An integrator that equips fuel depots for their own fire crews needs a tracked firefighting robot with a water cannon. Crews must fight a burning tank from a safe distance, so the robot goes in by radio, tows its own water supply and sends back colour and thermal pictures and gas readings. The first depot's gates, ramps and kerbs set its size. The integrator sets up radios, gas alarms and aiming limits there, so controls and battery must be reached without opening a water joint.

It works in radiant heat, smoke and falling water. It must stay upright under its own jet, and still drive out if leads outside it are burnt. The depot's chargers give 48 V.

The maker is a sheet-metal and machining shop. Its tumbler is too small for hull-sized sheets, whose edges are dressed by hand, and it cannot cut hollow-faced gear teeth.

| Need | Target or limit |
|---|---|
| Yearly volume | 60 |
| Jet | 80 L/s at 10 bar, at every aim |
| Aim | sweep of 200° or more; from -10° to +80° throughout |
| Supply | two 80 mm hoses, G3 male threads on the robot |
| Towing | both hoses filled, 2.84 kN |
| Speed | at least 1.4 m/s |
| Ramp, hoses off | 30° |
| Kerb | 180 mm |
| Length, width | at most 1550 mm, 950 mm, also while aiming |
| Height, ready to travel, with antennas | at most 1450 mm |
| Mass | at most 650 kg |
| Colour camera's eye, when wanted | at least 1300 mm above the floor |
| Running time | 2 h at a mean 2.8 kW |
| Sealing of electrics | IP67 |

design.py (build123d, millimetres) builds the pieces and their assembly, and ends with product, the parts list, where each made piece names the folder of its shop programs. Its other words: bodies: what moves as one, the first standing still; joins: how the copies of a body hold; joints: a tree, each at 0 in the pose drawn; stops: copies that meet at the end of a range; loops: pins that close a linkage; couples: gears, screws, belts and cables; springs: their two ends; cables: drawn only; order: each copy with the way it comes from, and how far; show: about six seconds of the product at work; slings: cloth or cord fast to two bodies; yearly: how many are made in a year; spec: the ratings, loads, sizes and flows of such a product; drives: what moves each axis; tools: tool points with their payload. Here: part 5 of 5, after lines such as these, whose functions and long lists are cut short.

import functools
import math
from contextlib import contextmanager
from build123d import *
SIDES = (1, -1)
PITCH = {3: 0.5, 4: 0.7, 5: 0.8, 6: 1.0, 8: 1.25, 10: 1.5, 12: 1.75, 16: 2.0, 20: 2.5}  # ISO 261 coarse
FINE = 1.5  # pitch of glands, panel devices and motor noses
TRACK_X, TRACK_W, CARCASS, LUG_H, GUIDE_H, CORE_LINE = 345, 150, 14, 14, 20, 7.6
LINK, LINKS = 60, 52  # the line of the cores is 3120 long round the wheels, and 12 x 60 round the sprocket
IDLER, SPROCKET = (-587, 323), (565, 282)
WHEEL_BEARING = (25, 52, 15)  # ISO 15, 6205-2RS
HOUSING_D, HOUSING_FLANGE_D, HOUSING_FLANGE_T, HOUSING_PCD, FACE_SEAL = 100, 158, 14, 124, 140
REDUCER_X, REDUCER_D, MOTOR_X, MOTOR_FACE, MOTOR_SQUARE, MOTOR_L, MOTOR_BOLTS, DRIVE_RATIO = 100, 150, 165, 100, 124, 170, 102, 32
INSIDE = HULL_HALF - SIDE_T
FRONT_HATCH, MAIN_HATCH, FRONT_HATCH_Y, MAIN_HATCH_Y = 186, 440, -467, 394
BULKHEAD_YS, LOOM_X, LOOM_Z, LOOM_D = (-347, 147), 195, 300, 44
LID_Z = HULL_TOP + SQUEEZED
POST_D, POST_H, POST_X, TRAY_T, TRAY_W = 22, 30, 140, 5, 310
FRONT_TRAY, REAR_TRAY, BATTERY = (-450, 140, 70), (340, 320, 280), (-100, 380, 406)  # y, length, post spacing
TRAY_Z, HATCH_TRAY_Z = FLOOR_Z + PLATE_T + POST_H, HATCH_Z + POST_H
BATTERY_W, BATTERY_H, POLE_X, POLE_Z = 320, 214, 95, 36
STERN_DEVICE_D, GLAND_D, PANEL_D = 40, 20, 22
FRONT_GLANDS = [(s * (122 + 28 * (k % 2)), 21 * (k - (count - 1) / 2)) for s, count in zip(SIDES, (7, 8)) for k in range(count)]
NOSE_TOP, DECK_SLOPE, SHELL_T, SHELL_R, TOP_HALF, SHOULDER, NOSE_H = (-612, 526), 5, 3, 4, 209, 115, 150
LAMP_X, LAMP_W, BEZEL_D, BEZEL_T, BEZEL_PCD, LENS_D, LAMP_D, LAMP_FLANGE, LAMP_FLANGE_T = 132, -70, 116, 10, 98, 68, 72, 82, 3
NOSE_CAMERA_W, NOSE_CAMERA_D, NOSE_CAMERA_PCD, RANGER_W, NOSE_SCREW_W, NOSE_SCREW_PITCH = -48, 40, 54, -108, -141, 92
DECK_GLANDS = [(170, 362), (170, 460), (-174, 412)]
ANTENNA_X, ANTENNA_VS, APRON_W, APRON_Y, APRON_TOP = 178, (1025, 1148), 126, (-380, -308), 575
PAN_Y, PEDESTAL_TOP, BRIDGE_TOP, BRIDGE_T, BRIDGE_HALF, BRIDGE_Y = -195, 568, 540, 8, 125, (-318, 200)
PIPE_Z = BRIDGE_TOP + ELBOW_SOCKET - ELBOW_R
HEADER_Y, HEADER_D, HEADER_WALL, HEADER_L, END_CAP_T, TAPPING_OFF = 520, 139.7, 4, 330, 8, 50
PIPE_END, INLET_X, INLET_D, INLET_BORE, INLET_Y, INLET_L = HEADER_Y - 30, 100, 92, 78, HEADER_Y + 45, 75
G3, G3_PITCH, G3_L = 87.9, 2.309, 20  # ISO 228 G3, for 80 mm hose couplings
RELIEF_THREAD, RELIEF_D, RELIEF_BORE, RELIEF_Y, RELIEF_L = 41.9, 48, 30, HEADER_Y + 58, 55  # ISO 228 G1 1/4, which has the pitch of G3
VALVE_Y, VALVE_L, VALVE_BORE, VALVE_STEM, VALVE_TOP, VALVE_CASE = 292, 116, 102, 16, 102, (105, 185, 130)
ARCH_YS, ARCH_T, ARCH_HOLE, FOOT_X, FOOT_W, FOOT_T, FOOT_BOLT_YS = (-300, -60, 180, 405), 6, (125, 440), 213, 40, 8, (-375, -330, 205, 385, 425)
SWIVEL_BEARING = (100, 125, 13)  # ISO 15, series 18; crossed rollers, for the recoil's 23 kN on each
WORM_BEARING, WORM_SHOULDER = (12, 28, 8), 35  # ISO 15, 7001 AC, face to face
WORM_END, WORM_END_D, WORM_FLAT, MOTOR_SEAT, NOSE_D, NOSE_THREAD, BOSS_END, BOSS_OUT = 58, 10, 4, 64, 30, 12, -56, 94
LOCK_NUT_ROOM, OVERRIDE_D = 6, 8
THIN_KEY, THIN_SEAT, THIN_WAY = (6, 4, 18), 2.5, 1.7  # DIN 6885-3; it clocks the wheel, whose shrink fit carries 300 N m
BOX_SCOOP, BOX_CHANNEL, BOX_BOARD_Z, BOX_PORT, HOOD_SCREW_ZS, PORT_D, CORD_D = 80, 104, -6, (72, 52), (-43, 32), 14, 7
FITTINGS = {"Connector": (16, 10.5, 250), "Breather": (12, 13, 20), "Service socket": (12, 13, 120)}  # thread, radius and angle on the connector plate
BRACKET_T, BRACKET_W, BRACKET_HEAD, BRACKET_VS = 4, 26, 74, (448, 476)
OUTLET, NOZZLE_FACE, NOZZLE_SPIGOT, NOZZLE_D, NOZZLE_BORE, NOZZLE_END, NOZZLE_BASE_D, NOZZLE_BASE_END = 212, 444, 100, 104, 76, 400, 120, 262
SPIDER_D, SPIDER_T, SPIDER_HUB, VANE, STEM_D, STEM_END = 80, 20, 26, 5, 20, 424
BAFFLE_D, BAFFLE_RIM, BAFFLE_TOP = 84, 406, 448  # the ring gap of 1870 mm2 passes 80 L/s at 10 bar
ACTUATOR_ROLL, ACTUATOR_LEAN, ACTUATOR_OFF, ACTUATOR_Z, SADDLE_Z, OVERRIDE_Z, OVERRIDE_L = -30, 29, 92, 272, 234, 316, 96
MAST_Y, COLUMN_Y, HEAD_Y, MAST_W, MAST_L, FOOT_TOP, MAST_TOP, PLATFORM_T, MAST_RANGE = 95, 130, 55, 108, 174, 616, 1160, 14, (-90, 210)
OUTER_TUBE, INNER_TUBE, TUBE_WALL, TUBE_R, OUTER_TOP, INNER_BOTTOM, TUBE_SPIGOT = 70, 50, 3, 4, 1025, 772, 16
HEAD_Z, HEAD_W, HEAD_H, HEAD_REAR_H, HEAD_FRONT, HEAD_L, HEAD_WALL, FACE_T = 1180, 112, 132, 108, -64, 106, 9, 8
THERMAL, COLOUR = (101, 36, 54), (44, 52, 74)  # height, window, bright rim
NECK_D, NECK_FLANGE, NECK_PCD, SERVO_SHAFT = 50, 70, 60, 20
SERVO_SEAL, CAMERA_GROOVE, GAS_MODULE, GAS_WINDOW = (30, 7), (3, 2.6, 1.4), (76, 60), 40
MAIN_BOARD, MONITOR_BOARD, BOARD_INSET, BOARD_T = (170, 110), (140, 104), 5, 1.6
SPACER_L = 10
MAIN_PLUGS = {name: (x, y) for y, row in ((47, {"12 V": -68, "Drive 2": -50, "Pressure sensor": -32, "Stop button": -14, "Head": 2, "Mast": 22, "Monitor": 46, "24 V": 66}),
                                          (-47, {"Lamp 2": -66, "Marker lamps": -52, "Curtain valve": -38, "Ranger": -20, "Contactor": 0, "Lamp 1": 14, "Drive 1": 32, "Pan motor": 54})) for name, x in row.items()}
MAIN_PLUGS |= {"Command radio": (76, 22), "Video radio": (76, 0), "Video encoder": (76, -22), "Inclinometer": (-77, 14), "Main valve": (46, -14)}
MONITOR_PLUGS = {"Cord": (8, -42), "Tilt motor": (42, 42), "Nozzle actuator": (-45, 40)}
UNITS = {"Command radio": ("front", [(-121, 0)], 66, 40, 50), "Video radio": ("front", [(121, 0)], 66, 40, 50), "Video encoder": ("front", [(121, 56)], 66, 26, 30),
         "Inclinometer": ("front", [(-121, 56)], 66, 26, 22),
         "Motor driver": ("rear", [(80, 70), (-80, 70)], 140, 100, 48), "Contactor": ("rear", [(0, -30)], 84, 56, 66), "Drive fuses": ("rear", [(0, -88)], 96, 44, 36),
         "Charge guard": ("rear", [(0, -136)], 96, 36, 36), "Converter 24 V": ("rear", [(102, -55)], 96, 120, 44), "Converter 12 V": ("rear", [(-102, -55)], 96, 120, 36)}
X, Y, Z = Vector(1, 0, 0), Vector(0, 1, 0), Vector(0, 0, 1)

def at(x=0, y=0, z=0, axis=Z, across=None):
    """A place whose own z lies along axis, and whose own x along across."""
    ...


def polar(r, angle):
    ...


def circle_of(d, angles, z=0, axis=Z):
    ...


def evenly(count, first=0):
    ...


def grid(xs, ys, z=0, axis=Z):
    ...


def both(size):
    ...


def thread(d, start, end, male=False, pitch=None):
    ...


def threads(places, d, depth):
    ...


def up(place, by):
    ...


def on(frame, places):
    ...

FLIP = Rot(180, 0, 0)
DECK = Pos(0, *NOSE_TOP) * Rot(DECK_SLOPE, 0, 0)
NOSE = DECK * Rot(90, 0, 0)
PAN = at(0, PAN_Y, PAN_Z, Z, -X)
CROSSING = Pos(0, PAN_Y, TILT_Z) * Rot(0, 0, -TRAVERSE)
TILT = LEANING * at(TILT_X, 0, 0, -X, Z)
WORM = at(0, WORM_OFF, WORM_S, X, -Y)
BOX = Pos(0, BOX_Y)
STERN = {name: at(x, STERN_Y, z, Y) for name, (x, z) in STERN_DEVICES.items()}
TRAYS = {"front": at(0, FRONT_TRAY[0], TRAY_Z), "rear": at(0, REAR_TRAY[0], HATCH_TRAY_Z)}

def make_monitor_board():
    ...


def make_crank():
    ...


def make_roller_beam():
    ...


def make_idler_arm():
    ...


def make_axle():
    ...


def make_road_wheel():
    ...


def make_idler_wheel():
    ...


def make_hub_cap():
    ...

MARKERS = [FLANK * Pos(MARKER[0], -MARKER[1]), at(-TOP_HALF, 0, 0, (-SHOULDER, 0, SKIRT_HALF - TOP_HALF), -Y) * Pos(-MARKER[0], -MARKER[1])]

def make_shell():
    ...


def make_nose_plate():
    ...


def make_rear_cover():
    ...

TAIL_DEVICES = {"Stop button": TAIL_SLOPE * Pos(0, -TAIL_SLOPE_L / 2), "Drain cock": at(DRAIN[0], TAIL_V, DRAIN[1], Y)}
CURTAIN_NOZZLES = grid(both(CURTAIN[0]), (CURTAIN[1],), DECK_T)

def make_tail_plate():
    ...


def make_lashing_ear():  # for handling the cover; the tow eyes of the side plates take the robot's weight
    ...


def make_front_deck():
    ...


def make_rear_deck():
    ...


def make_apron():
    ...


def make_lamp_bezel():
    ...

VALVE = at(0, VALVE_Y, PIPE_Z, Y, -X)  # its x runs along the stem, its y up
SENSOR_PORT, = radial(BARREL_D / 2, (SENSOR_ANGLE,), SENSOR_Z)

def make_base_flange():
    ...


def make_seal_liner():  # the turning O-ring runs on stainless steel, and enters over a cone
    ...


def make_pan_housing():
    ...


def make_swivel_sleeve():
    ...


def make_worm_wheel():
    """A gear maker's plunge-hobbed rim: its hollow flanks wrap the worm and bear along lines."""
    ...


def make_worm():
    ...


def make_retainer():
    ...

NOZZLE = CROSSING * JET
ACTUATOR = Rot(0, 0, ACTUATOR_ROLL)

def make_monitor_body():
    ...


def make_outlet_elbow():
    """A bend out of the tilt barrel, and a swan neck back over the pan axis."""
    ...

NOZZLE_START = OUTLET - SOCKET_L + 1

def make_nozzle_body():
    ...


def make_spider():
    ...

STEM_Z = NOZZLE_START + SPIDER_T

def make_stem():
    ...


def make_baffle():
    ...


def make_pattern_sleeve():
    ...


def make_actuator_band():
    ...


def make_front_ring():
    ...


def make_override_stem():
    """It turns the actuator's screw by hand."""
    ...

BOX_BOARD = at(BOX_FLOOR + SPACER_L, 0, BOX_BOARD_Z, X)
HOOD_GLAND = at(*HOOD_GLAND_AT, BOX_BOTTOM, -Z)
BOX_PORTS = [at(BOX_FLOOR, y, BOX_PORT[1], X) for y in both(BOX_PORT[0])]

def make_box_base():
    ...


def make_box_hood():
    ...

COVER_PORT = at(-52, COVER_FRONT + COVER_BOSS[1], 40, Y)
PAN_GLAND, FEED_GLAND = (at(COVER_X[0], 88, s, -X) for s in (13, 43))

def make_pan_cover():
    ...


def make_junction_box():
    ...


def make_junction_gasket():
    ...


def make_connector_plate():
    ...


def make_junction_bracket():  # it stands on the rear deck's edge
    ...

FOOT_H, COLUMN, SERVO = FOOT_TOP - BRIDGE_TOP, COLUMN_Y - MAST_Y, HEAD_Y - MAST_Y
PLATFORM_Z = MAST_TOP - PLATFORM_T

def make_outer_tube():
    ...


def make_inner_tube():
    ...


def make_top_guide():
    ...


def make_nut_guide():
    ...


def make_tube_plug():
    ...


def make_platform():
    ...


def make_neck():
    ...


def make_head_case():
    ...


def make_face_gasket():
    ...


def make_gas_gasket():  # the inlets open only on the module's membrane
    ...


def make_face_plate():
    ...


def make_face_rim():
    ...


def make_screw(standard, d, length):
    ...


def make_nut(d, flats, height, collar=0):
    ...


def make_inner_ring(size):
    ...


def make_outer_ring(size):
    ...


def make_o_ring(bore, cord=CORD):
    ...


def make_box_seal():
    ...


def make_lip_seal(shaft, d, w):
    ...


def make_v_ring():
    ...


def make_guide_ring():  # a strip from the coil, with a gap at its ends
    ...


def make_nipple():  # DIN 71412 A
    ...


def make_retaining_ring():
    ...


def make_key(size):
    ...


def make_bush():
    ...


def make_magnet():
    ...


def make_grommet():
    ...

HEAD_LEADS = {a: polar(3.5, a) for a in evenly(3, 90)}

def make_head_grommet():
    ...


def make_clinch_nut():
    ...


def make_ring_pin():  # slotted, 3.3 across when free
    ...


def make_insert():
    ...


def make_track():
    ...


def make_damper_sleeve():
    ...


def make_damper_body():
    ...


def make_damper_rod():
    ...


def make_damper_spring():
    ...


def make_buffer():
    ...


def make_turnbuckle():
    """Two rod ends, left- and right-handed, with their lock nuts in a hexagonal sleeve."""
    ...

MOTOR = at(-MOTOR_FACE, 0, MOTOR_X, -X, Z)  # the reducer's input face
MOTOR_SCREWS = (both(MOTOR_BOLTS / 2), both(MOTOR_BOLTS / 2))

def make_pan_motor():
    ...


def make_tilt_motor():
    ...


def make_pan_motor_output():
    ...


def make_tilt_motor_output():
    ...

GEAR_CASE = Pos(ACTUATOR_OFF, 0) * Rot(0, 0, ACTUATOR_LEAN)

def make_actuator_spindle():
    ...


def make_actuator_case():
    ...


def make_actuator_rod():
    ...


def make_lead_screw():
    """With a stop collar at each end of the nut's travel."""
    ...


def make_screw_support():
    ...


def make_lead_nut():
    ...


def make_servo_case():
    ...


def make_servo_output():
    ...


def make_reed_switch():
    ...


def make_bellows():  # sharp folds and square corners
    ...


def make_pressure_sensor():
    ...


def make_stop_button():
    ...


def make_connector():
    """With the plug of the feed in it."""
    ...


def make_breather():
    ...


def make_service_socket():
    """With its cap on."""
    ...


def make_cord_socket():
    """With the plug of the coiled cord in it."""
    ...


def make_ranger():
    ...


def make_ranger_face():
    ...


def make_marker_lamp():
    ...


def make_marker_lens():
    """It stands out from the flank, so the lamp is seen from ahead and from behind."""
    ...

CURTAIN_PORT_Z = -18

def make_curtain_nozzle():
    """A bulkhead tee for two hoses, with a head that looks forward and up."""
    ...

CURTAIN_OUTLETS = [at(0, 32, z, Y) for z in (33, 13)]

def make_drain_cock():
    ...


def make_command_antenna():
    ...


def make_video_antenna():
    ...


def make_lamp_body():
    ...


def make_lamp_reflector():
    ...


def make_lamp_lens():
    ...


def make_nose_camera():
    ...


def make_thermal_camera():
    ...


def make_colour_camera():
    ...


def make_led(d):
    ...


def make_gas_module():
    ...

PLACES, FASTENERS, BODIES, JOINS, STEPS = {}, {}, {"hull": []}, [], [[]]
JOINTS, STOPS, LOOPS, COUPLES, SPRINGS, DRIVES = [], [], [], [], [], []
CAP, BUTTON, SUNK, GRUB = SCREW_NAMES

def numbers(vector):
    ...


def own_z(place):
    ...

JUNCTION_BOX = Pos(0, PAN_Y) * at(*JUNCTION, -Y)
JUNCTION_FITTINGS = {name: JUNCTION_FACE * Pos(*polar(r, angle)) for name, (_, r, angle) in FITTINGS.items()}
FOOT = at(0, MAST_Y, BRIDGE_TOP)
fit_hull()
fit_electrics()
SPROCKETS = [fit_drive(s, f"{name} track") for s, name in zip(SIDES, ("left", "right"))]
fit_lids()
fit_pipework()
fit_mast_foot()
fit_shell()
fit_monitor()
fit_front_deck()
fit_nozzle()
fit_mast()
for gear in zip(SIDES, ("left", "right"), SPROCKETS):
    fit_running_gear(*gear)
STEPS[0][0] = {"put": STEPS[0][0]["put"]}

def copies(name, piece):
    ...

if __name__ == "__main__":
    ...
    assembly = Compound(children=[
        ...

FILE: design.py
        *copies("Cap screw M4x12", make_screw(CAP, 4, 12)),  # Cap screw M4x12
        *copies("Cap screw M6x70", make_screw(CAP, 6, 70)),  # Cap screw M6x70
        *copies("Shell", make_shell()),  # Shell
        *copies("Nose plate", make_nose_plate()),  # Nose plate
        *copies("Clinch nut", make_clinch_nut()),  # Clinch nut
        *copies("Lamp body", make_lamp_body()),  # Lamp body
        *copies("Lamp reflector", make_lamp_reflector()),  # Lamp reflector
        *copies("Lamp lens", make_lamp_lens()),  # Lamp lens
        *copies("Lamp bezel", make_lamp_bezel()),  # Lamp bezel
        *copies("Button screw M5x16", make_screw(BUTTON, 5, 16)),  # Button screw M5x16
        *copies("Nose camera", make_nose_camera()),  # Nose camera
        *copies("Nose camera lamp", make_led(6)),  # Nose camera lamp
        *copies("Button screw M4x10", make_screw(BUTTON, 4, 10)),  # Button screw M4x10
        *copies("Ranger", make_ranger()),  # Ranger
        *copies("Ranger face", make_ranger_face()),  # Ranger face
        *copies("Panel nut M22", make_nut(PANEL_D, 27, 5)),  # Panel nut M22
        *copies("Button screw M5x10", make_screw(BUTTON, 5, 10)),  # Button screw M5x10
        *copies("Rear cover", make_rear_cover()),  # Rear cover
        *copies("Tail plate", make_tail_plate()),  # Tail plate
        *copies("Lashing ear", make_lashing_ear()),  # Lashing ear
        *copies("Stop button", make_stop_button()),  # Stop button
        *copies("Drain cock", make_drain_cock()),  # Drain cock
        *copies("Marker lamp", make_marker_lamp()),  # Marker lamp
        *copies("Marker lens", make_marker_lens()),  # Marker lens
        *copies("Command antenna", make_command_antenna()),  # Command antenna
        *copies("Video antenna", make_video_antenna()),  # Video antenna
        *copies("Button screw M6x12", make_screw(BUTTON, 6, 12)),  # Button screw M6x12
        *copies("Rear deck", make_rear_deck()),  # Rear deck
        *copies("Curtain nozzle", make_curtain_nozzle()),  # Curtain nozzle
        *copies("Base flange", make_base_flange()),  # Base flange
        *copies("Seal liner", make_seal_liner()),  # Seal liner
        *copies("Pressure sensor", make_pressure_sensor()),  # Pressure sensor
        *copies("O-ring 102x3", make_o_ring(102)),  # O-ring 102x3
        *copies("Cap screw M8x30", make_screw(CAP, 8, 30)),  # Cap screw M8x30
        *copies("Pan housing", make_pan_housing()),  # Pan housing
        *copies("Worm bearing inner ring", make_inner_ring(WORM_BEARING)),  # Worm bearing inner ring
        *copies("Worm bearing outer ring", make_outer_ring(WORM_BEARING)),  # Worm bearing outer ring
        *copies("Swivel sleeve", make_swivel_sleeve()),  # Swivel sleeve
        *copies("Swivel bearing inner ring", make_inner_ring(SWIVEL_BEARING)),  # Swivel bearing inner ring
        *copies("Swivel bearing outer ring", make_outer_ring(SWIVEL_BEARING)),  # Swivel bearing outer ring
        *copies("Thin key", make_key(THIN_KEY)),  # Thin key
        *copies("Worm wheel", make_worm_wheel()),  # Worm wheel
        *copies("Retaining ring", make_retaining_ring()),  # Retaining ring
        *copies("O-ring 94x3", make_o_ring(94)),  # O-ring 94x3
        *copies("O-ring 107x2", make_o_ring(107, 2)),  # O-ring 107x2
        *copies("Retainer", make_retainer()),  # Retainer
        *copies("Sunk screw M6x70", make_screw(SUNK, 6, 70)),  # Sunk screw M6x70
        *copies("Worm", make_worm()),  # Worm
        *copies("Pan motor", make_pan_motor()),  # Pan motor
        *copies("Pan motor output", make_pan_motor_output()),  # Pan motor output
        *copies("Panel nut M30", make_nut(NOSE_D, 36, 5)),  # Panel nut M30
        *copies("Grease nipple", make_nipple()),  # Grease nipple
        *copies("Monitor body", make_monitor_body()),  # Monitor body
        *copies("Set screw M10x16", make_screw(GRUB, 10, 16)),  # Set screw M10x16
        *copies("Set screw M10x25", make_screw(GRUB, 10, 25)),  # Set screw M10x25
        *copies("Pan cover", make_pan_cover()),  # Pan cover
        *copies("Cord socket", make_cord_socket()),  # Cord socket
        *copies("Cap screw M4x25", make_screw(CAP, 4, 25)),  # Cap screw M4x25
        *copies("Junction box", make_junction_box()),  # Junction box
        *copies("Connector", make_connector()),  # Connector
        *copies("Breather", make_breather()),  # Breather
        *copies("Service socket", make_service_socket()),  # Service socket
        *copies("Connector plate", make_connector_plate()),  # Connector plate
        *copies("Cap screw M3x12", make_screw(CAP, 3, 12)),  # Cap screw M3x12
        *copies("Junction gasket", make_junction_gasket()),  # Junction gasket
        *copies("Junction bracket", make_junction_bracket()),  # Junction bracket
        *copies("Sunk screw M6x16", make_screw(SUNK, 6, 16)),  # Sunk screw M6x16
        *copies("Tilt motor", make_tilt_motor()),  # Tilt motor
        *copies("Tilt motor output", make_tilt_motor_output()),  # Tilt motor output
        *copies("Outlet elbow", make_outlet_elbow()),  # Outlet elbow
        *copies("Box base", make_box_base()),  # Box base
        *copies("Grommet", make_grommet()),  # Grommet
        *copies("Box seal", make_box_seal()),  # Box seal
        *copies("Cap screw M6x20", make_screw(CAP, 6, 20)),  # Cap screw M6x20
        *copies("Monitor board", make_monitor_board()),  # Monitor board
        *copies("Box hood", make_box_hood()),  # Box hood
        *copies("Button screw M4x12", make_screw(BUTTON, 4, 12)),  # Button screw M4x12
        *copies("Front deck", make_front_deck()),  # Front deck
        *copies("Apron", make_apron()),  # Apron
        *copies("Nozzle body", make_nozzle_body()),  # Nozzle body
        *copies("Spider", make_spider()),  # Spider
        *copies("Stem", make_stem()),  # Stem
        *copies("O-ring 98x3", make_o_ring(98)),  # O-ring 98x3
        *copies("Guide ring", make_guide_ring()),  # Guide ring
        *copies("Baffle", make_baffle()),  # Baffle
        *copies("Button screw M10x40", make_screw(BUTTON, 10, 40)),  # Button screw M10x40
        *copies("Pattern sleeve", make_pattern_sleeve()),  # Pattern sleeve
        *copies("Actuator band", make_actuator_band()),  # Actuator band
        *copies("Front ring", make_front_ring()),  # Front ring
        *copies("Ring pin", make_ring_pin()),  # Ring pin
        *copies("Actuator case", make_actuator_case()),  # Actuator case
        *copies("Actuator rod", make_actuator_rod()),  # Actuator rod
        *copies("Actuator spindle", make_actuator_spindle()),  # Actuator spindle
        *copies("Cap screw M5x16", make_screw(CAP, 5, 16)),  # Cap screw M5x16
        *copies("Cap screw M8x50", make_screw(CAP, 8, 50)),  # Cap screw M8x50
        *copies("Override stem", make_override_stem()),  # Override stem
        *copies("Set screw M4x4", make_screw(GRUB, 4, 4)),  # Set screw M4x4
        *copies("Lead screw", make_lead_screw()),  # Lead screw
        *copies("Screw support", make_screw_support()),  # Screw support
        *copies("Lead nut", make_lead_nut()),  # Lead nut
        *copies("Cap screw M4x16", make_screw(CAP, 4, 16)),  # Cap screw M4x16
        *copies("Nut guide", make_nut_guide()),  # Nut guide
        *copies("Magnet", make_magnet()),  # Magnet
        *copies("Inner tube", make_inner_tube()),  # Inner tube
        *copies("Tube plug", make_tube_plug()),  # Tube plug
        *copies("Button screw M4x14", make_screw(BUTTON, 4, 14)),  # Button screw M4x14
        *copies("Outer tube", make_outer_tube()),  # Outer tube
        *copies("Top guide", make_top_guide()),  # Top guide
        *copies("Insert", make_insert()),  # Insert
        *copies("Button screw M5x12", make_screw(BUTTON, 5, 12)),  # Button screw M5x12
        *copies("Button screw M4x8", make_screw(BUTTON, 4, 8)),  # Button screw M4x8
        *copies("Reed switch", make_reed_switch()),  # Reed switch
        *copies("Bellows", make_bellows()),  # Bellows
        *copies("Platform", make_platform()),  # Platform
        *copies("Servo case", make_servo_case()),  # Servo case
        *copies("Servo output", make_servo_output()),  # Servo output
        *copies("Sunk screw M4x20", make_screw(SUNK, 4, 20)),  # Sunk screw M4x20
        *copies("Servo seal", make_lip_seal(SERVO_SHAFT, *SERVO_SEAL)),  # Servo seal
        *copies("Sunk screw M6x25", make_screw(SUNK, 6, 25)),  # Sunk screw M6x25
        *copies("Head case", make_head_case()),  # Head case
        *copies("Head grommet", make_head_grommet()),  # Head grommet
        *copies("Neck", make_neck()),  # Neck
        *copies("Gas gasket", make_gas_gasket()),  # Gas gasket
        *copies("Gas module", make_gas_module()),  # Gas module
        *copies("Button screw M4x16", make_screw(BUTTON, 4, 16)),  # Button screw M4x16
        *copies("Face gasket", make_face_gasket()),  # Face gasket
        *copies("Face plate", make_face_plate()),  # Face plate
        *copies("Face rim", make_face_rim()),  # Face rim
        *copies("Thermal camera", make_thermal_camera()),  # Thermal camera
        *copies("O-ring 33x2", make_o_ring(33, 2)),  # O-ring 33x2
        *copies("Colour camera", make_colour_camera()),  # Colour camera
        *copies("Colour camera lamp", make_led(10)),  # Colour camera lamp
        *copies("O-ring 49x2", make_o_ring(49, 2)),  # O-ring 49x2
        *copies("Cap screw M3x8", make_screw(CAP, 3, 8)),  # Cap screw M3x8
        *copies("Button screw M3x16", make_screw(BUTTON, 3, 16)),  # Button screw M3x16
        *copies("Set screw M6x16", make_screw(GRUB, 6, 16)),  # Set screw M6x16
        *copies("Roller beam", make_roller_beam()),  # Roller beam
        *copies("Wheel bearing inner ring", make_inner_ring(WHEEL_BEARING)),  # Wheel bearing inner ring
        *copies("Wheel bearing outer ring", make_outer_ring(WHEEL_BEARING)),  # Wheel bearing outer ring
        *copies("Axle", make_axle()),  # Axle
        *copies("Road wheel", make_road_wheel()),  # Road wheel
        *copies("V-ring", make_v_ring()),  # V-ring
        *copies("Hub cap", make_hub_cap()),  # Hub cap
        *copies("Idler arm", make_idler_arm()),  # Idler arm
        *copies("Turnbuckle", make_turnbuckle()),  # Turnbuckle
        *copies("Cap screw M12x50", make_screw(CAP, 12, 50)),  # Cap screw M12x50
        *copies("Idler wheel", make_idler_wheel()),  # Idler wheel
        *copies("Cap screw M12x35", make_screw(CAP, 12, 35)),  # Cap screw M12x35
        *copies("Buffer", make_buffer()),  # Buffer
        *copies("Crank", make_crank()),  # Crank
        *copies("Damper body", make_damper_body()),  # Damper body
        *copies("Damper rod", make_damper_rod()),  # Damper rod
        *copies("Damper spring", make_damper_spring()),  # Damper spring
        *copies("Damper sleeve", make_damper_sleeve()),  # Damper sleeve
        *copies("Button screw M10x45", make_screw(BUTTON, 10, 45)),  # Button screw M10x45
        *copies("Bush", make_bush()),  # Bush
        *copies("Track", make_track()),  # Track
    ])

BLACK, RED, DARK, BRIGHT = "#141517 paint", "#e0261c paint", "#2a2d30 paint", "#cfc8bd aluminium"
STEEL, ALLOY, STAINLESS = "mild steel S235", "aluminium 6061-T6", "stainless steel 304"
MADE = [
    ("structural steel S355", BLACK, ["Side plate", "Doubler", "Rear doubler"]),
    (STEEL, BLACK, ["Belly", "Top plate", "Bulkhead", "Bumper", "Tray post", "Blind nut", "Battery hatch", "Tray hatch", "Front lid", "Service lid", "Main lid",
                    "Front deck", "Rear deck", "Apron", "Bridge plate", "Arch", "Bridge brace", "Bridge foot", "Junction bracket"]),
    (STEEL, RED, ["Shell", "Nose plate", "Rear cover", "Tail plate", "Lashing ear"]),
    ("steel C45", "zinc steel", ["Stub", "Bogie stub", "Jack post", "Axle"]),
    ("steel C45", BLACK, ["Output housing", "Sprocket hub"]),
    ("alloy steel 42CrMo4", "blackened steel", ["Output shaft", "Sprocket"]),
    ("rubber EPDM", "black rubber", ["Front gasket", "Service gasket", "Main gasket", "Tray gasket", "Junction gasket", "Face gasket", "Gas gasket"]),
    ("aluminium 5052-H32", "aluminium", ["Front tray", "Rear tray"]),
    (ALLOY, BRIGHT, ["Crank", "Roller beam", "Idler arm", "Road wheel", "Idler wheel", "Spider", "Actuator band", "Tube plug", "Neck"]),
    ("aluminium 6063-T6", "aluminium", ["Outer tube", "Inner tube"]),
    (ALLOY, "#1a1b1d aluminium", ["Hub cap", "Pivot cap", "Shaft cap", "Box base", "Connector plate", "Lamp bezel", "Nozzle body", "Baffle", "Pattern sleeve", "Mast foot", "Platform"]),
    (ALLOY, DARK, ["Head case", "Face plate"]),
    (ALLOY, RED, ["Base flange", "Pan housing", "Retainer", "Junction box"]),
    ("aluminium A356", RED, ["Monitor body", "Outlet elbow"]),
    (STAINLESS, BLACK, ["Pedestal"]),
    (STAINLESS, "stainless steel", ["Main pipe", "Grooved end", "Header pipe", "Header", "End cap", "Inlet", "Relief branch", "Swivel sleeve", "Seal liner", "Stem", "Front ring", "Face rim"]),
    ("stainless steel 420", "stainless steel", ["Worm", "Wear sleeve"]),
    ("brass C360", "brass", ["Override stem"]),
    ("acetal (POM)", "white plastic", ["Top guide", "Nut guide"]),
    ("aluminium A356", "#14222b paint", ["Box hood"]),
    ("aluminium A356", BLACK, ["Pan cover"]),
    ("FR4", "green", ["Main board", "Monitor board"]),
]


def bought(name, finish, material, grams, *tapped):
    return {"bought": name, "finish": finish, "material": material, "grams": grams, **({"threads": list(tapped)} if tapped else {})}


def neck(d, length, pitch=FINE):
    return thread(d, (0, 0, 0), (0, 0, -length), True, pitch)


MOTOR_THREAD = thread(NOSE_D, (0, 0, LOCK_NUT_ROOM), (0, 0, 1 - NOSE_THREAD), True, FINE)
REDUCER = "bevel-planetary reducer 32:1, 450 N m, hollow shaft 40"
DRIVE_MOTOR = "brushless motor 48 V 3 kW 4250 rpm, with spring-applied brake 24 V 16 N m and encoder"
DAMPER = "coil-over damper 215 x 49, spring 47 N/mm, free length 109, with bump stop"
PAN_MOTOR = "flat brushless planetary servo actuator 24 V 95 W, 3 N m, 240 rpm, with CAN driver, absolute encoder and override hexagon, IP67"
TILT_MOTOR = "planetary gear motor 24 V 60 W, 4.2 N m, 100 rpm, with absolute encoder and override knob, IP67"
PATTERN_ACTUATOR, MAST_MOTOR = "lead screw nozzle actuator 24 V 15 W, 500 N, stroke 42, with override spindle and limit switches, IP67", "worm gear motor 24 V 40 W, 1.2 N m, 225 rpm, with 24 V encoder, IP67"
LEAD_SET, HEAD_SERVO = "lead screw set Tr16x4, with bronze nut and thrust bearing unit", "hollow-shaft servo actuator 24 V 12 W, 2 N m, with sealed slip ring, IP67"
LAMP, MARKER_LAMP, RANGER = "round LED lamp 24 V 18 W, IP67", "LED outline marker lamp 24 V 1 W with opal lens, IP67", "ultrasonic ranger 24 V, M22, IP67"
NOSE_EYE, HEAD_EYE = "driving camera 12 V 3 W with four LEDs, IP67", "colour camera 12 V 5 W with four LEDs, IP67"
SWIVEL_RINGS, WORM_RINGS = "crossed roller bearing 100 x 125 x 13, sealed on both sides", "angular contact ball bearing 7001 AC, 12 x 28 x 8"
OUTPUT_RINGS, WHEEL_RINGS = "ball bearing 6208-2RS, 40 x 80 x 18", "ball bearing 6205-2RS, 25 x 52 x 15"
MAIN_VALVE = "grooved butterfly valve DN100, 16 bar, with positioning spring-return actuator 24 V 40 W, 40 N m, 3 s, CAN, IP67"
BOUGHT = {
    "Track": bought(f"rubber track {TRACK_W} x {LINK} x {LINKS} with steel cores, flame-retardant", "#17191b rubber", "rubber", 21000),
    "Turnbuckle": bought("turnbuckle M12 with two rod ends ISO 12240-4 and lock nuts, 160 to 225 long", "stainless steel", "stainless steel", 370),
    "Buffer": bought("polyurethane buffer sleeve 30 x 44 x 50, 90 Shore A", "black rubber", "TPU", 49),
    "Damper body": bought(DAMPER, "aluminium", "aluminium", 200),
    "Damper rod": bought(DAMPER, "chrome", "steel", 220),
    "Damper spring": bought(DAMPER, "#d8202c paint", "spring steel", 220),
    "Damper sleeve": bought(DAMPER, "steel", "steel", 14),
    "Bush": bought("flanged self-lubricating bronze bush 30 x 34 x 18", "bronze", "bronze", 36),
    "Wheel bearing inner ring": bought(WHEEL_RINGS, "steel", "bearing steel", 45),
    "Wheel bearing outer ring": bought(WHEEL_RINGS, "steel", "bearing steel", 85),
    "V-ring": bought("V-ring axial shaft seal VA-50", "black rubber", "rubber NBR", 5),
    "Worm bearing inner ring": bought(WORM_RINGS, "steel", "bearing steel", 7),
    "Worm bearing outer ring": bought(WORM_RINGS, "steel", "bearing steel", 14),
    "Output bearing inner ring": bought(OUTPUT_RINGS, "steel", "bearing steel", 130),
    "Output bearing outer ring": bought(OUTPUT_RINGS, "steel", "bearing steel", 240),
    "Swivel bearing inner ring": bought(SWIVEL_RINGS, "steel", "bearing steel", 130),
    "Swivel bearing outer ring": bought(SWIVEL_RINGS, "steel", "bearing steel", 270),
    "Worm wheel": bought("throated worm wheel rim, module 2, 60 teeth, single start, right hand, CuSn12Ni2, bore 100 with keyway", "bronze", "bronze", 670),
    "Lip seal": bought("shaft seal DIN 3760 AS 65 x 80 x 8, with dust lip and stainless spring", "black rubber", "rubber NBR", 20),
    "Servo seal": bought("shaft seal DIN 3760 20 x 30 x 7", "black rubber", "rubber NBR", 5),
    "Guide ring": {**bought("guide strip 9.7 x 1.5 of filled PTFE, for a 104 bore", "grey plastic", "PTFE", 10), "flexible": True},
    "Grease nipple": bought("grease nipple DIN 71412 A M6", "stainless steel", "stainless steel", 3, neck(6, 5.5, PITCH[6])),
    **{f"O-ring {size}": {"bought": f"ORING {size}"} for size in ("17x2.5", "33x2", "49x2", "52x3", "94x3", "98x3", "102x3", "107x2", "140x3")},
    "Box seal": bought("O-ring 190 x 3, laid round an arch", "black rubber", "rubber EPDM", 5),
    "Retaining ring": {**bought("spiral retaining ring 100 x 2", "stainless steel", "stainless spring steel 301", 24), "flexible": True},
    "Key": bought("parallel key DIN 6885 A 12 x 8 x 45", "steel", "steel", 32),
    "Thin key": bought("parallel key DIN 6885-3 6 x 4 x 18", "stainless steel", "stainless steel", 3),
    "Stub nut": {"bought": "ISO7040 M20", "finish": "zinc steel"},
    "Service nut": {"bought": "ISO7040 M5", "finish": "stainless steel"},
    "Clinch nut": {"bought": "CLINCH M5", "finish": "stainless steel"},
    "Clinch stud": {"bought": "STUD M5x16", "finish": "stainless steel"},
    "Insert": {"bought": "INSERT M4x6"},
    "Ring pin": bought("slotted spring pin ISO 8752 3 x 10", "stainless steel", "stainless spring steel 301", 0.3),
    **{f"Panel nut M{d}": bought(f"panel nut M{d}x1.5", "brass", "brass", grams, thread(d, (0, 0, 0), (0, 0, 5), pitch=FINE)) for d, grams in ((20, 7.5), (22, 10), (30, 17), (40, 24))},
    "Gland": bought("cable gland M20x1.5, IP68", "brass", "brass", 35, neck(GLAND_D, 10)),
    "Grommet": bought("sealing grommet for a 7 mm cable, hole 14", "black rubber", "rubber EPDM", 1.5),
    "Head grommet": bought("sealing grommet for three 3 mm cables, hole 14", "black rubber", "rubber EPDM", 1.5),
    **{f"Sealing washer M{d}": bought(f"bonded sealing washer M{d}", "stainless steel", "stainless steel", 2) for d in (6, 10)},
    "Board spacer": bought("spacer sleeve 3.2 x 6 x 10", "brass", "brass", 1.7),
    "Magnet": {"bought": "MAGNET 6x3"},
    "Reducer case": bought(REDUCER, "grey paint", "aluminium", 7000, *threads(circle_of(HOUSING_PCD, evenly(6), INSIDE), 10, 21), *threads(on(MOTOR, grid(*MOTOR_SCREWS)), 8, 14)),
    "Reducer wheel": bought(REDUCER, "steel", "steel", 2300),
    "Reducer pinion": bought(REDUCER, "steel", "steel", 300),
    "Motor stator": bought(DRIVE_MOTOR, DARK, "aluminium", 6200),
    "Motor rotor": bought(DRIVE_MOTOR, "steel", "steel", 3400),
    "Motor brake": bought(DRIVE_MOTOR, "zinc steel", "steel", 2100),
    "Motor encoder": bought(DRIVE_MOTOR, "black plastic", "PA6", 150),
    "Pan motor": bought(PAN_MOTOR, BLACK, "steel", 520, MOTOR_THREAD),
    "Pan motor output": bought(PAN_MOTOR, "steel", "steel", 60),
    "Tilt motor": bought(TILT_MOTOR, BLACK, "steel", 850, MOTOR_THREAD),
    "Tilt motor output": bought(TILT_MOTOR, BLACK, "steel", 130),
    "Actuator case": bought(PATTERN_ACTUATOR, "#3a3d3c paint", "aluminium", 900),
    "Actuator spindle": bought(PATTERN_ACTUATOR, "stainless steel", "stainless steel", 12),
    "Actuator rod": bought(PATTERN_ACTUATOR, "stainless steel", "stainless steel", 140),
    "Mast motor": bought(MAST_MOTOR, "zinc steel", "steel", 620),
    "Mast motor output": bought(MAST_MOTOR, "steel", "steel", 40),
    "Lead screw": bought(LEAD_SET, "steel", "steel", 560),
    "Screw support": bought(LEAD_SET, "blackened steel", "steel", 150),
    "Lead nut": bought(LEAD_SET, "bronze", "bronze", 100),
    "Servo case": bought(HEAD_SERVO, BLACK, "aluminium", 280, *threads(grid(both(19), both(19)), 4, 9)),
    "Servo output": bought(HEAD_SERVO, "steel", "steel", 130),
    "Reed switch": bought("reed limit switch 24 V, adhesive", "black plastic", "PA6", 8),
    "Bellows": bought("pleated bellows 124 x 186 of coated glass fabric, 810 long when drawn out", "#1b1e21 fabric", "fabric", 600),
    "Weld elbow": bought("butt-weld elbow DN100, 114.3 x 3, short radius, 90 degrees", "stainless steel", STAINLESS, 1350),
    "Hose coupling": bought("fire hose coupling 80 mm with check flap and gasket, G3 female", "aluminium", "aluminium", 950, thread(G3, (0, 0, 0), (0, 0, G3_L), pitch=G3_PITCH)),
    "Valve body": bought(MAIN_VALVE, "stainless steel", "stainless steel 316", 7900),
    "Valve disc": bought(MAIN_VALVE, "stainless steel", "stainless steel 316", 950),
    "Pipe clamp": bought("half of a rigid grooved pipe clamp DN100, 20 bar", RED, "ductile iron", 720),
    "Pipe gasket": bought("lip gasket for a grooved pipe coupling DN100", "black rubber", "rubber EPDM", 90),
    "Clamp nut": {"bought": "ISO4032 M10", "finish": "stainless steel"},
    "Relief valve": bought("pressure relief valve, set to 12 bar, with diffuser and gasket, G1 1/4 female", "brass", "brass", 800, thread(RELIEF_THREAD, (0, 0, 0), (0, 0, G3_L), pitch=G3_PITCH)),
    "Curtain valve": bought("solenoid valve 24 V 8 W with pressure reducer, two outlets and sealing ring, 16 bar", "brass", "brass", 520, neck(GLAND_D, END_CAP_T)),
    "Drain elbow": bought("push-in elbow M20x1.5 for a 12 mm hose, with sealing ring, 16 bar", "brass", "brass", 110, neck(GLAND_D, END_CAP_T)),
    "Drain cock": bought("ball drain cock for a 12 mm hose, bulkhead M22x1.5, 16 bar", "brass", "brass", 190, neck(PANEL_D, 13)),
    "Pressure sensor": bought("pressure transmitter 24 V, 0 to 16 bar, M10x1, with plug, IP67", "stainless steel", "stainless steel", 50, neck(10, 10, 1)),
    "Vent": bought("breather with burst membrane for battery housings, M40x1.5, IP67", "black plastic", "PA6", 45, neck(STERN_DEVICE_D, 12)),
    "Curtain nozzle": bought("angled water curtain nozzle, full cone of 120 degrees, on a push-in bulkhead tee M22x1.5", "brass", "brass", 120, neck(PANEL_D, 12)),
    "Battery": bought("lithium battery 48 V 150 Ah, 240 A, 360 A for 30 s, in a steel case with flat handles and plug-in poles, with BMS protection and thermistor", "#27406b paint", "steel", 60000),
    "Motor driver": bought("brushless motor driver 48 V, 70 A, limited to 140 A for 10 s, CAN, with brake output", "aluminium", "aluminium", 950),
    "Contactor": bought("contactor 48 V 200 A with precharge, coil 24 V 4 W", "black plastic", "PA6", 520),
    "Drive fuses": bought("covered fuse block with two slow 80 A fuses, 80 V", "black plastic", "PA6", 130),
    "Fuse holder": bought("panel fuse holder with cover and 200 A fuse, 80 V, IP67", "black plastic", "PA6", 220, neck(STERN_DEVICE_D, 22)),
    "Charge guard": bought("charge input module 60 V with 30 A fuse and blocking diode", "aluminium", "aluminium", 150),
    "Inclinometer": bought("two-axis inclinometer 12 V, CAN", DARK, "aluminium", 60),
    "Converter 24 V": bought("DC converter 48 V to 24 V 20 A, fused", "aluminium", "aluminium", 720),
    "Converter 12 V": bought("DC converter 48 V to 12 V 10 A, fused", "aluminium", "aluminium", 520),
    "Command radio": bought("command radio 12 V 2 W, CAN", DARK, "aluminium", 160),
    "Video radio": bought("video radio 12 V 8 W", DARK, "aluminium", 180),
    "Video encoder": bought("video encoder 12 V 4 W, three inputs", DARK, "aluminium", 90),
    "Isolator": bought("battery isolator switch 48 V 250 A, IP67", "red plastic", "PA6", 260, neck(STERN_DEVICE_D, 22)),
    "Charging socket": bought("charging socket 60 V 30 A with cap, IP67", "black plastic", "PA6", 140, neck(STERN_DEVICE_D, 22)),
    "Stop button": bought("latching emergency stop button 24 V 3 A, M22, IP67", "red plastic", "PA6", 50, neck(PANEL_D, 14)),
    "Connector": bought("circular socket and plug 24 V 16 A, L-coded, M16, with sealing ring, IP67", "black plastic", "PA6", 20, neck(FITTINGS["Connector"][0], 8)),
    "Breather": bought("pressure-equalising vent M12x1.5 with membrane and sealing ring, IP67", "stainless steel", "stainless steel", 18, neck(FITTINGS["Breather"][0], 8)),
    "Service socket": bought("CAN service socket 24 V, M12x1.5, with cap and sealing ring, IP67", "black plastic", "PA6", 8, neck(FITTINGS["Service socket"][0], 8)),
    "Cord socket": bought("circular socket and plug 24 V 16 A, keyed, M22, both potted onto their leads, IP67 front and back", "black plastic", "PA6", 25, neck(PANEL_D, 9)),
    "Ranger": bought(RANGER, "chrome", "brass", 55, neck(PANEL_D, 12)),
    "Ranger face": bought(RANGER, "black plastic", "PBT", 2),
    "Marker lamp": bought(MARKER_LAMP, "#5a1418 plastic", "PC", 40, neck(GLAND_D, 11)),
    "Marker lens": bought(MARKER_LAMP, "#e9e6dc plastic", "PC", 25),
    "Command antenna": bought("whip antenna 433 MHz with loading coil, bulkhead base", "#55585a paint", "stainless steel", 120, neck(GLAND_D, 11)),
    "Video antenna": bought("collinear whip antenna 1.4 GHz, bulkhead base", "#8c8f91 paint", "stainless steel", 110, neck(GLAND_D, 11)),
    "Lamp body": bought(LAMP, BLACK, "aluminium", 300),
    "Lamp reflector": bought(LAMP, "chrome", "PC", 30),
    "Lamp lens": bought(LAMP, "clear", "PC", 13),
    "Nose camera": bought(NOSE_EYE, "black plastic", "aluminium", 130, *threads(circle_of(NOSE_CAMERA_PCD, evenly(4)), 4, 7)),
    "Nose camera lamp": bought(NOSE_EYE, "white plastic", "PC", 0.1),
    "Colour camera": bought(HEAD_EYE, "#10161e plastic", "aluminium", 240),
    "Colour camera lamp": bought(HEAD_EYE, "white plastic", "PC", 0.2),
    "Thermal camera": bought("thermal camera 12 V 2 W, germanium window, IP67", "#d9d4cc paint", "aluminium", 80),
    "Gas module": bought("six-gas detector with microphone behind a membrane, 12 V 2 W, IP67", "grey plastic", "PC", 150, *threads(grid(both(30), (0,)), 4, 10)),
}
PIECES = {name: {"folder": name.lower().replace(" ", "_"), "material": material, "finish": finish} for material, finish, names in MADE for name in names}
PIECES["Stem"]["threads"] = [thread(12, (0, 0, NOZZLE_START), (0, 0, STEM_Z - 4), True)]
PIECES["Spider"]["threads"] = [thread(12, (0, 0, 0), (0, 0, SPIDER_T))]


def cable(d, finish, *points):
    """A cable through points on the hull, or (body, point); at each it runs from the one before toward the one after."""
    points = [p if isinstance(p, tuple) and isinstance(p[0], str) else ("hull", p) for p in points]
    spots = [Vector(p) for _, p in points]
    runs = [b - a for a, b in zip(spots, spots[1:])]
    return {"d": d, "finish": finish, "through": [[body, numbers(spot), numbers((a + b).normalized())] for (body, _), spot, a, b in zip(points, spots, [runs[0], *runs], [*runs, runs[-1]])]}


def coil(start, end, r, turns, bodies):
    """The points of a coiled cord, half of them on each body."""
    start, end, count = Vector(start), Vector(end), 4 * turns
    frame = at(*start, end - start, (end - start).cross(X))
    return [(bodies[k > count / 2], spot(frame, *polar(r, 90 * k), (end - start).length * k / count)) for k in range(count + 1)]


def spot(frame, x=0, y=0, z=0):
    return (frame * Pos(x, y, z)).position


def plug(name, x=0, which=0, rise=26):
    """Up out of the socket of an electric unit."""
    home, spots, _, width, height = UNITS[name]
    place = up(TRAYS[home], TRAY_T) * Pos(*spots[which]) * Pos(x, width / 2 - 7, height)
    return [spot(place), spot(place, z=rise)]


def header(name):
    """Up out of a plug of the main board."""
    place = Pos(0, FRONT_TRAY[0], TRAY_Z + TRAY_T + SPACER_L + BOARD_T) * Pos(*MAIN_PLUGS[name])
    return [spot(place), spot(place, z=45)]


def through_lid(k):
    x, y = FRONT_GLANDS[k]
    return [(x, FRONT_HATCH_Y + y, LID_Z + z) for z in (-45, 0, 26)]


def under_deck(k):
    return [spot(DECK, *DECK_GLANDS[k], z) for z in (-45, 0, 20)]


def aft(s, dx, dz, count=4):
    """Through the bridge's arches, beside the pipe."""
    return [(s * (ARCH_HOLE[0] + dx), y, ARCH_HOLE[1] + dz) for y in ARCH_YS[:count]]


def flank(x, z, count=4):
    """Between the bridge and the shell."""
    return [(x, y, z) for y in ARCH_YS[:count]]


def loom(s, dx, dz):
    """Forward through the bulkheads, beside the battery."""
    return [(s * (LOOM_X + dx), y, LOOM_Z + dz) for y in (BULKHEAD_YS[1] + 20, BULKHEAD_YS[1] - 40, BULKHEAD_YS[0] + 40, BULKHEAD_YS[0] - 15)]


def behind(place, depth, lead=30):
    return [spot(place, z=-depth - lead), spot(place, z=-depth)]


def box_plug(name):
    place = CROSSING * BOX * BOX_BOARD * Pos(*MONITOR_PLUGS[name], BOARD_T)
    return [("pan", spot(place)), ("pan", spot(place, z=20))]


PLUS, MINUS, LEAD, PALE, HOSE = "red rubber", "black rubber", "#17181a rubber", "#d8d6d0 rubber", "#2d5fa8 rubber"
ISOLATOR, FUSE, CHARGER = STERN.values()
POLES = {s: [*((s * POLE_X, BATTERY[0] + BATTERY[1] / 2 + 13, HATCH_TRAY_Z + POLE_Z + z) for z in (13, 60)), (s * 80, BULKHEAD_YS[1], 282)] for s in SIDES}

BOX_FRAME, HEAD, TILT_CASE = CROSSING * BOX, at(0, HEAD_Y, HEAD_Z), up(CROSSING * TILT * WORM, MOTOR_SEAT)
CORD_TOP, CORD_END, SENSOR = BOX_FRAME * HOOD_GLAND, PAN * COVER_PORT, at(0, PAN_Y, PEDESTAL_TOP, Z, -X) * SENSOR_PORT
ACTUATOR_PORT, CORD_SAG = NOZZLE * ACTUATOR * GEAR_CASE * at(6, 0, ACTUATOR_Z - 22, -Z), spot(CROSSING, 54, -142, 12)
CURTAIN_VALVE, DRAIN_OUTLET = at(HEADER_L / 2 + END_CAP_T / 2, HEADER_Y, PIPE_Z + TAPPING_OFF, X, Z), Pos(-HEADER_L / 2 - END_CAP_T / 2 - 17, HEADER_Y + 26, PIPE_Z - TAPPING_OFF)
CURTAIN_PORTS = [up(DECK * p, CURTAIN_PORT_Z) for p in CURTAIN_NOZZLES]

# Rails
#   48 V: battery, 150 Ah, 240 A and 360 A for 30 s -> 200 A fuse in the stern -> isolator -> contactor -> an 80 A slow fuse for each motor driver; 35 mm2, then 25. Every minus meets at the drivers' terminals.
#   The drivers hold themselves to 70 A each, and 140 A for 10 s: with the converters that is 154 A and 294 A. A fault in a drive blows that drive's fuse, and both converters stay alive.
#   Charging: socket -> charge guard, whose 30 A fuse suits the socket and whose diode keeps it dead -> main fuse -> battery.
#   24 V, 20 A: converter behind the isolator -> main board -> monitor board and main valve, pan motor, mast, lamps, curtain valve, brakes, contactor coil; each branch has its own fuse on the board.
#   12 V, 10 A: converter behind the isolator -> main board -> radios, video encoder, inclinometer, and by a fuse the head's cameras and gas module.
# Buses
#   Drive bus, wholly inside the hull: command radio, motor drivers, inclinometer. Water bus: monitor board, pan motor, main valve. Head bus: the head. Leads above the deck have silicone jackets for 180 C.
# Loads
#   Track motors, their brakes and encoders: the motor driver of that side, by a phase cable of 3 x 16 mm2 (63 A, 126 A for 10 s) and a brake and encoder cable; the drivers take orders over CAN.
#   Stop button: behind a 0.5 A fuse in the contactor coil's plus lead, which also gates the 24 V of monitor, main valve, mast and brakes; without current the brakes fall in and the valve shuts.
#   Pan motor: it has its own driver and encoder, and takes 24 V and CAN from the main board by its own cable through the deck.
#   Tilt motor with its encoder, nozzle actuator: two bridges on the monitor board, fed through the junction box, the pan cover's socket and the coiled cord.
#   Mast motor with its encoder and two reed switches: bridge and inputs on the main board. Head servo, cameras and gas module: the coiled mast cord, whose video pairs go on to the encoder, and the servo's slip ring.
#   Lamps, marker lamps, curtain valve: low-side switches on the main board. Ranger, pressure sensor: main board inputs. Inclinometer: CAN.
#   Nose camera: the video encoder, which feeds the video radio. Antennas: coaxial cables from their radios.
# Aim interlock
#   The recoil is 360 N for each bar at the monitor. With the last wheels on their buffers the weight holds 1570 N m before a wheel lifts and 2130 before the robot tips; to the side the limit is 1850 about a track's centre line.
#   The main valve is shut until the nozzle is aimed. It opens only so far that every wheel (to the side: both tracks) would stay on the ground, at that aim and slope, with the relief valve's 12 bar in the header;
#   the nozzle goes lower only after the valve has throttled. So no surge has to be outrun. The pressure sensor only checks the result.
#   The valve also stays shut while the tracks pull the hoses, and until the robot has backed up to slacken them.
#   On level ground and ahead, the monitor gets its full 10 bar (80 L/s) from 30 degrees up, the angle of the longest throw; from 34 the valve stands wide open. A level jet gets 5.1 bar (57 L/s), and 4.4 at -15.
#   To the side and behind, it gets its full 10 bar from 34 degrees up, and from 40 the valve stands wide open. A level jet gets 6.1 bar, and 5.7 at -15.
#   On the stop button, a blown fuse, a silent bus or a lost sensor the valve's spring shuts it in 3 s, slowly enough for the hoses, while the worms hold the aim.
CABLES = [
    # the leads of the battery and the rear tray stand in bows, which let their hatches down by 120 mm
    cable(11, PLUS, *POLES[1], (56, 215, 305), (46, 320, 335), (44, 470, 340), *behind(FUSE * Pos(8, 0), 38, 60)),
    cable(11, PLUS, *behind(FUSE * Pos(-8, -5), 38, 45)[::-1], (0, 535, 335), *behind(ISOLATOR * Pos(9, -5), 38, 45)),
    cable(11, PLUS, *behind(ISOLATOR * Pos(-9, -5), 38, 60)[::-1], (-36, 440, 345), (-18, 355, 330), *plug("Contactor", -14, rise=60)[::-1]),
    cable(11, PLUS, *plug("Contactor", 18, rise=22), (11, 322, 260), (-7, 299, 272), (-25, 276, 260), *plug("Drive fuses", -32, rise=52)[::-1]),
    *(cable(9, PLUS, *plug("Drive fuses", 30 - 18 * k, rise=75), (34 - 24 * k, 320, 292), (28 * s, 410, 280), *plug("Motor driver", -46 * s, k, 40)[::-1]) for k, s in enumerate(SIDES)),
    *(cable(9, MINUS, *POLES[-1], (-56, 230, 300), (46 * s - 8, 380, 322), (50 * s, 445, 280), *plug("Motor driver", -30 * s, k)[::-1]) for k, s in enumerate(SIDES)),
    *(cable(7, PLUS, *behind(ISOLATOR * Pos(5 * s, 10), 38, 60)[::-1], (55 * s - 20, 440, 354), (76 * s, 362, 335), *plug(name, -22 * s, rise=80)[::-1]) for s, name in zip(SIDES, ("Converter 24 V", "Converter 12 V"))),
    *(cable(7, MINUS, *plug(name, 2 * s, rise=34), (84 * s, 385, 252), *plug("Motor driver", -23 * s, k, 40)[::-1]) for k, (s, name) in enumerate(zip(SIDES, ("Converter 24 V", "Converter 12 V")))),
    cable(7, PLUS, *behind(CHARGER * Pos(-6, 0), 38, 60)[::-1], (-2, 400, 305), (-10, 260, 325), *plug("Charge guard", -15, rise=80)[::-1]),
    cable(7, PLUS, *plug("Charge guard", 15, rise=80), (18, 260, 335), (22, 400, 345), *behind(FUSE * Pos(-6, 10), 38, 60)),
    cable(7, MINUS, *behind(CHARGER * Pos(6, 0), 38, 40)[::-1], (30, 520, 315), (52, 465, 305), *plug("Motor driver", -30, rise=60)[::-1]),
    *(cable(19, "#e07818 rubber", *plug("Motor driver", -9.5 * s, k, 8), (70 * s, 458, 212), (64 * s, 498, 258), (58 * s, 500, 303), (59 * s, 468, 336), (71 * s, 419, 343), (98 * s, 390, 343),
            *((s * (MOTOR_X - x), 378, SPROCKET[1] + 64) for x in (33, 22))) for k, s in enumerate(SIDES)),
    *(cable(6, LEAD, *plug("Motor driver", 4 * s, k, 80), (86 * s, 410, 318), (84 * s, 315, 325), (82 * s, 278, 295), (s * (MOTOR_X - 54), 272, SPROCKET[1])) for k, s in enumerate(SIDES)),
    *(cable(6, LEAD, *plug("Motor driver", 12 * s, k, 80), (95 * s, 410, 318), (95 * s, 290, 335), (100 * s, 242, 300), (s * (MOTOR_X - 29), 236, SPROCKET[1])) for k, s in enumerate(SIDES)),
    *(cable(8, LEAD, *plug(name, -10 * s, rise=50), (66 * s, 300, 280), (62 * s, 225, 240), (115 * s, 200, 236), (180 * s, 195, 280), *loom(s, 0, -9), (130 * s, -392, 262), *header(rail)[::-1])
      for s, name, rail in ((1, "Converter 24 V", "24 V"), (-1, "Converter 12 V", "12 V"))),
    *(cable(6, LEAD, *plug("Motor driver", -38 * s, k, 50), (44 * s, 400, 275), (48 * s, 230, 262), (110 * s, 200, 275), (172 * s, 200, 305), *loom(s, -9, 7), (120 * s, -388, 285), *header(f"Drive {k + 1}")[::-1])
      for k, s in enumerate(SIDES)),
    cable(5, LEAD, *plug("Contactor", 2, rise=80), (30, 290, 352), (100, 205, 335), (175, 198, 318), *loom(1, 9, 7), (140, -395, 300), *header("Contactor")[::-1]),
    *(cable(5, LEAD, *plug(name, -8), (plug(name)[0].X * 0.5 + 35, plug(name)[0].Y, 250), *header(name)[::-1]) for name in ("Command radio", "Video radio", "Video encoder")),
    cable(5, LEAD, *plug("Inclinometer"), (-102, -410, 240), *header("Inclinometer")[::-1]),
    cable(4, LEAD, *plug("Video encoder"), (60, -395, 240), *header("Head")[::-1]),
    cable(4, LEAD, *plug("Video encoder", 13), (128, -415, 245), *plug("Video radio")[::-1]),
    *(cable(6, LEAD, *header(f"Lamp {k + 1}"), *through_lid(gland), (x * 0.95, -528, 436), *behind(NOSE * Pos(x, LAMP_W), 48, 16)) for k, (gland, x) in enumerate(zip((0, 7), both(LAMP_X)))),
    cable(6, LEAD, *plug("Video encoder", 8), (-60, -450, 285), *through_lid(8), (-110, -505, 430), (-25, -508, 462), *behind(NOSE * Pos(0, NOSE_CAMERA_W), SHELL_T + 48, 18)),
    cable(6, LEAD, *header("Ranger"), *through_lid(9), (-90, -495, 418), (-12, -515, 421), *behind(NOSE * Pos(0, RANGER_W), 28, 20)),
    cable(7, LEAD, *header("Pan motor"), *through_lid(6), (122, -370, 445), *aft(1, 0, 20, 1), (132, -190, 456), (162, -146, 478), *under_deck(1), (184, -182, 616), (186, -245, 622), (160, -281, 624),
          *(spot(PAN * PAN_GLAND, z=z) for z in (30, 0, -10)), spot(PAN, -52, 101, 22), spot(PAN, -20, 101, 30), spot(PAN, 10, 101, 30), spot(PAN, 55, 102, 28), spot(PAN, 84, 99, 28)),
    cable(8, PALE, *header("Monitor"), *through_lid(5), (140, -385, 440), *aft(1, 18, 12, 1), (150, -266, 458), (167, -247, 484), *under_deck(0), (170, -236, 622), (171, -195, 650), (163, -158, 658), (138, -144, 658),
          *(spot(JUNCTION_BOX, z=z) for z in (-32, -BRACKET_T, 11)), spot(JUNCTION_FITTINGS["Connector"], z=-12)),
    cable(3, PALE, spot(JUNCTION_BOX, z=13), *behind(JUNCTION_FITTINGS["Service socket"], 12, 5)),
    cable(7, PALE, *(spot(JUNCTION_FITTINGS["Connector"], z=z) for z in (26, 40)), *(spot(PAN * FEED_GLAND, z=z) for z in (22, 0, -10)), spot(CORD_END, z=-18), spot(CORD_END, z=-14)),
    cable(9, LEAD, *box_plug("Cord"), ("pan", spot(CORD_TOP, z=-14)), ("pan", spot(CORD_TOP, z=14)), *coil(spot(CORD_TOP, -6, 10, 30), spot(CORD_END, 6, -6, 40), 13, 8, ("pan", "hull")), spot(CORD_END, z=24), spot(CORD_END, z=16)),
    # a low bow, which the nozzle clears at every aim; its plug comes off the sensor before the monitor is lifted off
    cable(6, PALE, *header("Pressure sensor"), *through_lid(13), (-118, -370, 445), *aft(-1, 15, 15, 1), (-150, -260, 458), (-168, -232, 482), *under_deck(2), (-182, -175, 612), (-168, -120, 618), (-135, -80, 608),
          *(spot(SENSOR, z=z) for z in (58, 44))),
    cable(CORD_D, LEAD, *box_plug("Tilt motor"), *(("pan", spot(BOX_FRAME * BOX_PORTS[0], z=z)) for z in (14, -26)), ("pan", spot(CROSSING, 40, 76, 86)), *(("pan", spot(TILT_CASE, 0, y, 50)) for y in (40, 24))),
    cable(CORD_D, LEAD, *box_plug("Nozzle actuator"), *(("pan", spot(BOX_FRAME * BOX_PORTS[1], z=z)) for z in (14, -26)), *coil(spot(CROSSING, 52, -100, 54), CORD_SAG + Vector(0, 8, 4), 8, 6, ("pan", "pan")),
          *coil(CORD_SAG + Vector(0, -10, 4), spot(ACTUATOR_PORT, z=22), 8, 6, ("pan", "tilt")), *(("tilt", spot(ACTUATOR_PORT, z=z)) for z in (10, 0))),
    cable(7, LEAD, *header("Mast"), *through_lid(4), (104, -400, 440), *aft(1, -18, 10, 2), (122, -12, 460), (156, 10, 488), (148, 34, 532), spot(FOOT, 105, -51, 18), spot(FOOT, 58, -52, 22), spot(FOOT, 34, -52, 22), spot(FOOT, 17, -30, 24)),
    cable(7, LEAD, *header("Head"), *through_lid(3), (135, -440, 452), (100, -370, 430), *aft(1, -18, -8, 2), (135, -14, 444), (172, 10, 472), (164, 27, 524), spot(FOOT, 105, -58, 14), spot(FOOT, 58, -58, 14), spot(FOOT, 26, -58, 16), spot(FOOT, 3, -57, 44), spot(FOOT, 0, -55, FOOT_H + 8),
          *coil((0, HEAD_Y - 4, FOOT_TOP + 45), (0, HEAD_Y - 4, PLATFORM_Z - 115), 24, 8, ("hull", "mast")), ("mast", (0, HEAD_Y, PLATFORM_Z - 75)), ("mast", (0, HEAD_Y, PLATFORM_Z - 45))),
    *(cable(3, LEAD, spot(FOOT, 17, -30, 24), spot(FOOT, -5, -52, 44), spot(FOOT, -5, -50, FOOT_H + 6), *((-16 * k, COLUMN_Y - 41, z) for z in range(FOOT_TOP + 24, INNER_BOTTOM + v - 40, 70)), (0, COLUMN_Y - 38, INNER_BOTTOM + v - 24)) for k, v in enumerate(MAST_RANGE)),
    *(cable(3, LEAD, *(("head", spot(HEAD, *p)) for p in ((*HEAD_LEADS[a], -40), (*HEAD_LEADS[a], 2), (*HEAD_LEADS[a], 11), *way)))
      for a, way in ((90, [(0, 9, 20), (0, 9, 36), (0, 4, COLOUR[0])]), (210, [(-18, 0, 18), (-34, -6, 50), (-20, -10, 88), (0, -28, 94)]), (330, [(12, 6, 14), (24, 18, 20), (24, 28, 24)]))),
    *(cable(6, LEAD, *plug(radio, 8), *through_lid(gland), (100 - 10 * k, -440, 425 + 8 * k), (100 + 8 * k, -360, 412 + 8 * k), *aft(1, 8 * k, -22, 3), *way, *behind(DECK * Pos(ANTENNA_X, v), 27, 25))
      for k, (radio, gland, v, way) in enumerate(zip(("Command radio", "Video radio"), (1, 2), ANTENNA_VS, ([(165, 370, 525)], [(150, 380, 520), (156, 480, 556)])))),
    cable(6, LEAD, *header("Stop button"), *through_lid(12), (-180, -395, 450), *flank(-217, 460), (-175, 455, 510), (-90, 490, 545), *behind(DECK * TAIL_DEVICES["Stop button"], 30, 25)),
    cable(6, LEAD, *header("Curtain valve"), *through_lid(10), (-90, -440, 450), (0, -400, 470), (150, -350, 480), *flank(198, 475), (214, 445, 490), (214, 462, 530), *(spot(CURTAIN_VALVE, 45, y, 23) for y in (32, 15))),
    cable(7, LEAD, *header("Main valve"), *through_lid(14), (-168, -360, 455), *flank(-192, 478, 3), *(spot(VALVE, 185, 28, -VALVE_CASE[2] / 2 - z) for z in (20, 0))),
    cable(6, LEAD, *header("Marker lamps"), *through_lid(11), (-185, -425, 436), *flank(-224, 448), (-208, 445, 490), (-172, 480, 548), *behind(DECK * MARKERS[1], 27, 25)),
    cable(5, LEAD, *behind(DECK * MARKERS[1], 27, 25)[::-1], (0, 520, 560), *behind(DECK * MARKERS[0], 27, 25)),
    # hoses: a ring from the curtain valve through both nozzles, and the drain
    *(cable(10, HOSE, *(spot(CURTAIN_VALVE * outlet, z=z) for z in (0, 20)), *way, (s * 208, 160, 502), (s * 208, 60, 506), (s * 201, -5, 530), (s * 176, -42, 552), *(spot(port, s * x) for x in (62, 30, 10)))
      for s, outlet, port, way in zip(SIDES, CURTAIN_OUTLETS, CURTAIN_PORTS, ([(208, 380, 502)], [(177, 447, 504), (162, 430, 511), (139, 422, 521), (95, 421, 531), (0, 422, 535), (-150, 424, 522), (-200, 408, 508), (-220, 360, 502), (-220, 230, 502)]))),
    cable(10, HOSE, spot(CURTAIN_PORTS[0], -10), spot(CURTAIN_PORTS[1], 10)),
    cable(12, HOSE, spot(DRAIN_OUTLET), spot(DRAIN_OUTLET, y=20), *behind(DECK * TAIL_DEVICES["Drain cock"], 29, 25)),
]

product = {
    "name": "Tracked firefighting robot",
    "yearly": 60,
    "pieces": {**PIECES, **BOUGHT, **{name: {"bought": size, "finish": "stainless steel"} for name, size in FASTENERS.items()}},
    "bodies": BODIES,
    "joins": JOINS,
    "joints": JOINTS,
    "stops": STOPS,
    "loops": LOOPS,
    "couples": COUPLES,
    "springs": SPRINGS,
    "slings": [["Bellows-1", "hull", "mast"]],  # it folds between foot and platform
    "drives": DRIVES,
    "tools": [{"on": "Front ring-1", "at": numbers(up(NOZZLE, NOZZLE_FACE).position), "payload_kg": 3}],  # the water in elbow and nozzle
    "cables": CABLES,
    "order": STEPS[0],
    "show": [
        {"move": {"left track": 360, "right track": 360}, "seconds": 1.5, "steady": True},
        {"light": True, "move": {"mast": 200, "head": 30}, "seconds": 1.2},
        {"move": {"pan": -80, "tilt": 55, "pattern": 20, "head": -90, "valve": 90}, "seconds": 1.2},
        {"move": {"pan": 60, "tilt": 12, "pattern": -22, "head": 50}, "seconds": 1.6},
        {"move": {"pan": 0, "tilt": 0, "pattern": 0, "mast": 0, "head": 0, "valve": 0}, "seconds": 1.2},
    ],
    "spec": {
        "size": [840, 1400, None], "grams": 542000, "volts": 48, "watts": 2800, "run_hours": 2, "ip": 67,
        "flows": [{"of": "water", "bar": 10, "in": [x, INLET_Y + INLET_L - 10, PIPE_Z], "out": numbers(spot(NOZZLE, BAFFLE_D / 3, 0, NOZZLE_FACE - 1)),
                   "open": {"valve": 90}, "shut": {"valve": 0}} for x in both(INLET_X)],
        "loads": [{"on": "Nozzle body-1", "newtons": 3600, "way": own_z(NOZZLE * FLIP), "at": numbers(spot(NOZZLE, z=NOZZLE_END))},  # the jet's recoil at 80 L/s
                  {"on": "Header-1", "newtons": 2840, "way": [0, 1, 0], "at": [0, HEADER_Y, PIPE_Z]},  # two filled hoses in tow
                  *({"in": name, "bar": 10} for name in ("Header-1", "Monitor body-1", "Outlet elbow-1"))],
    },
}
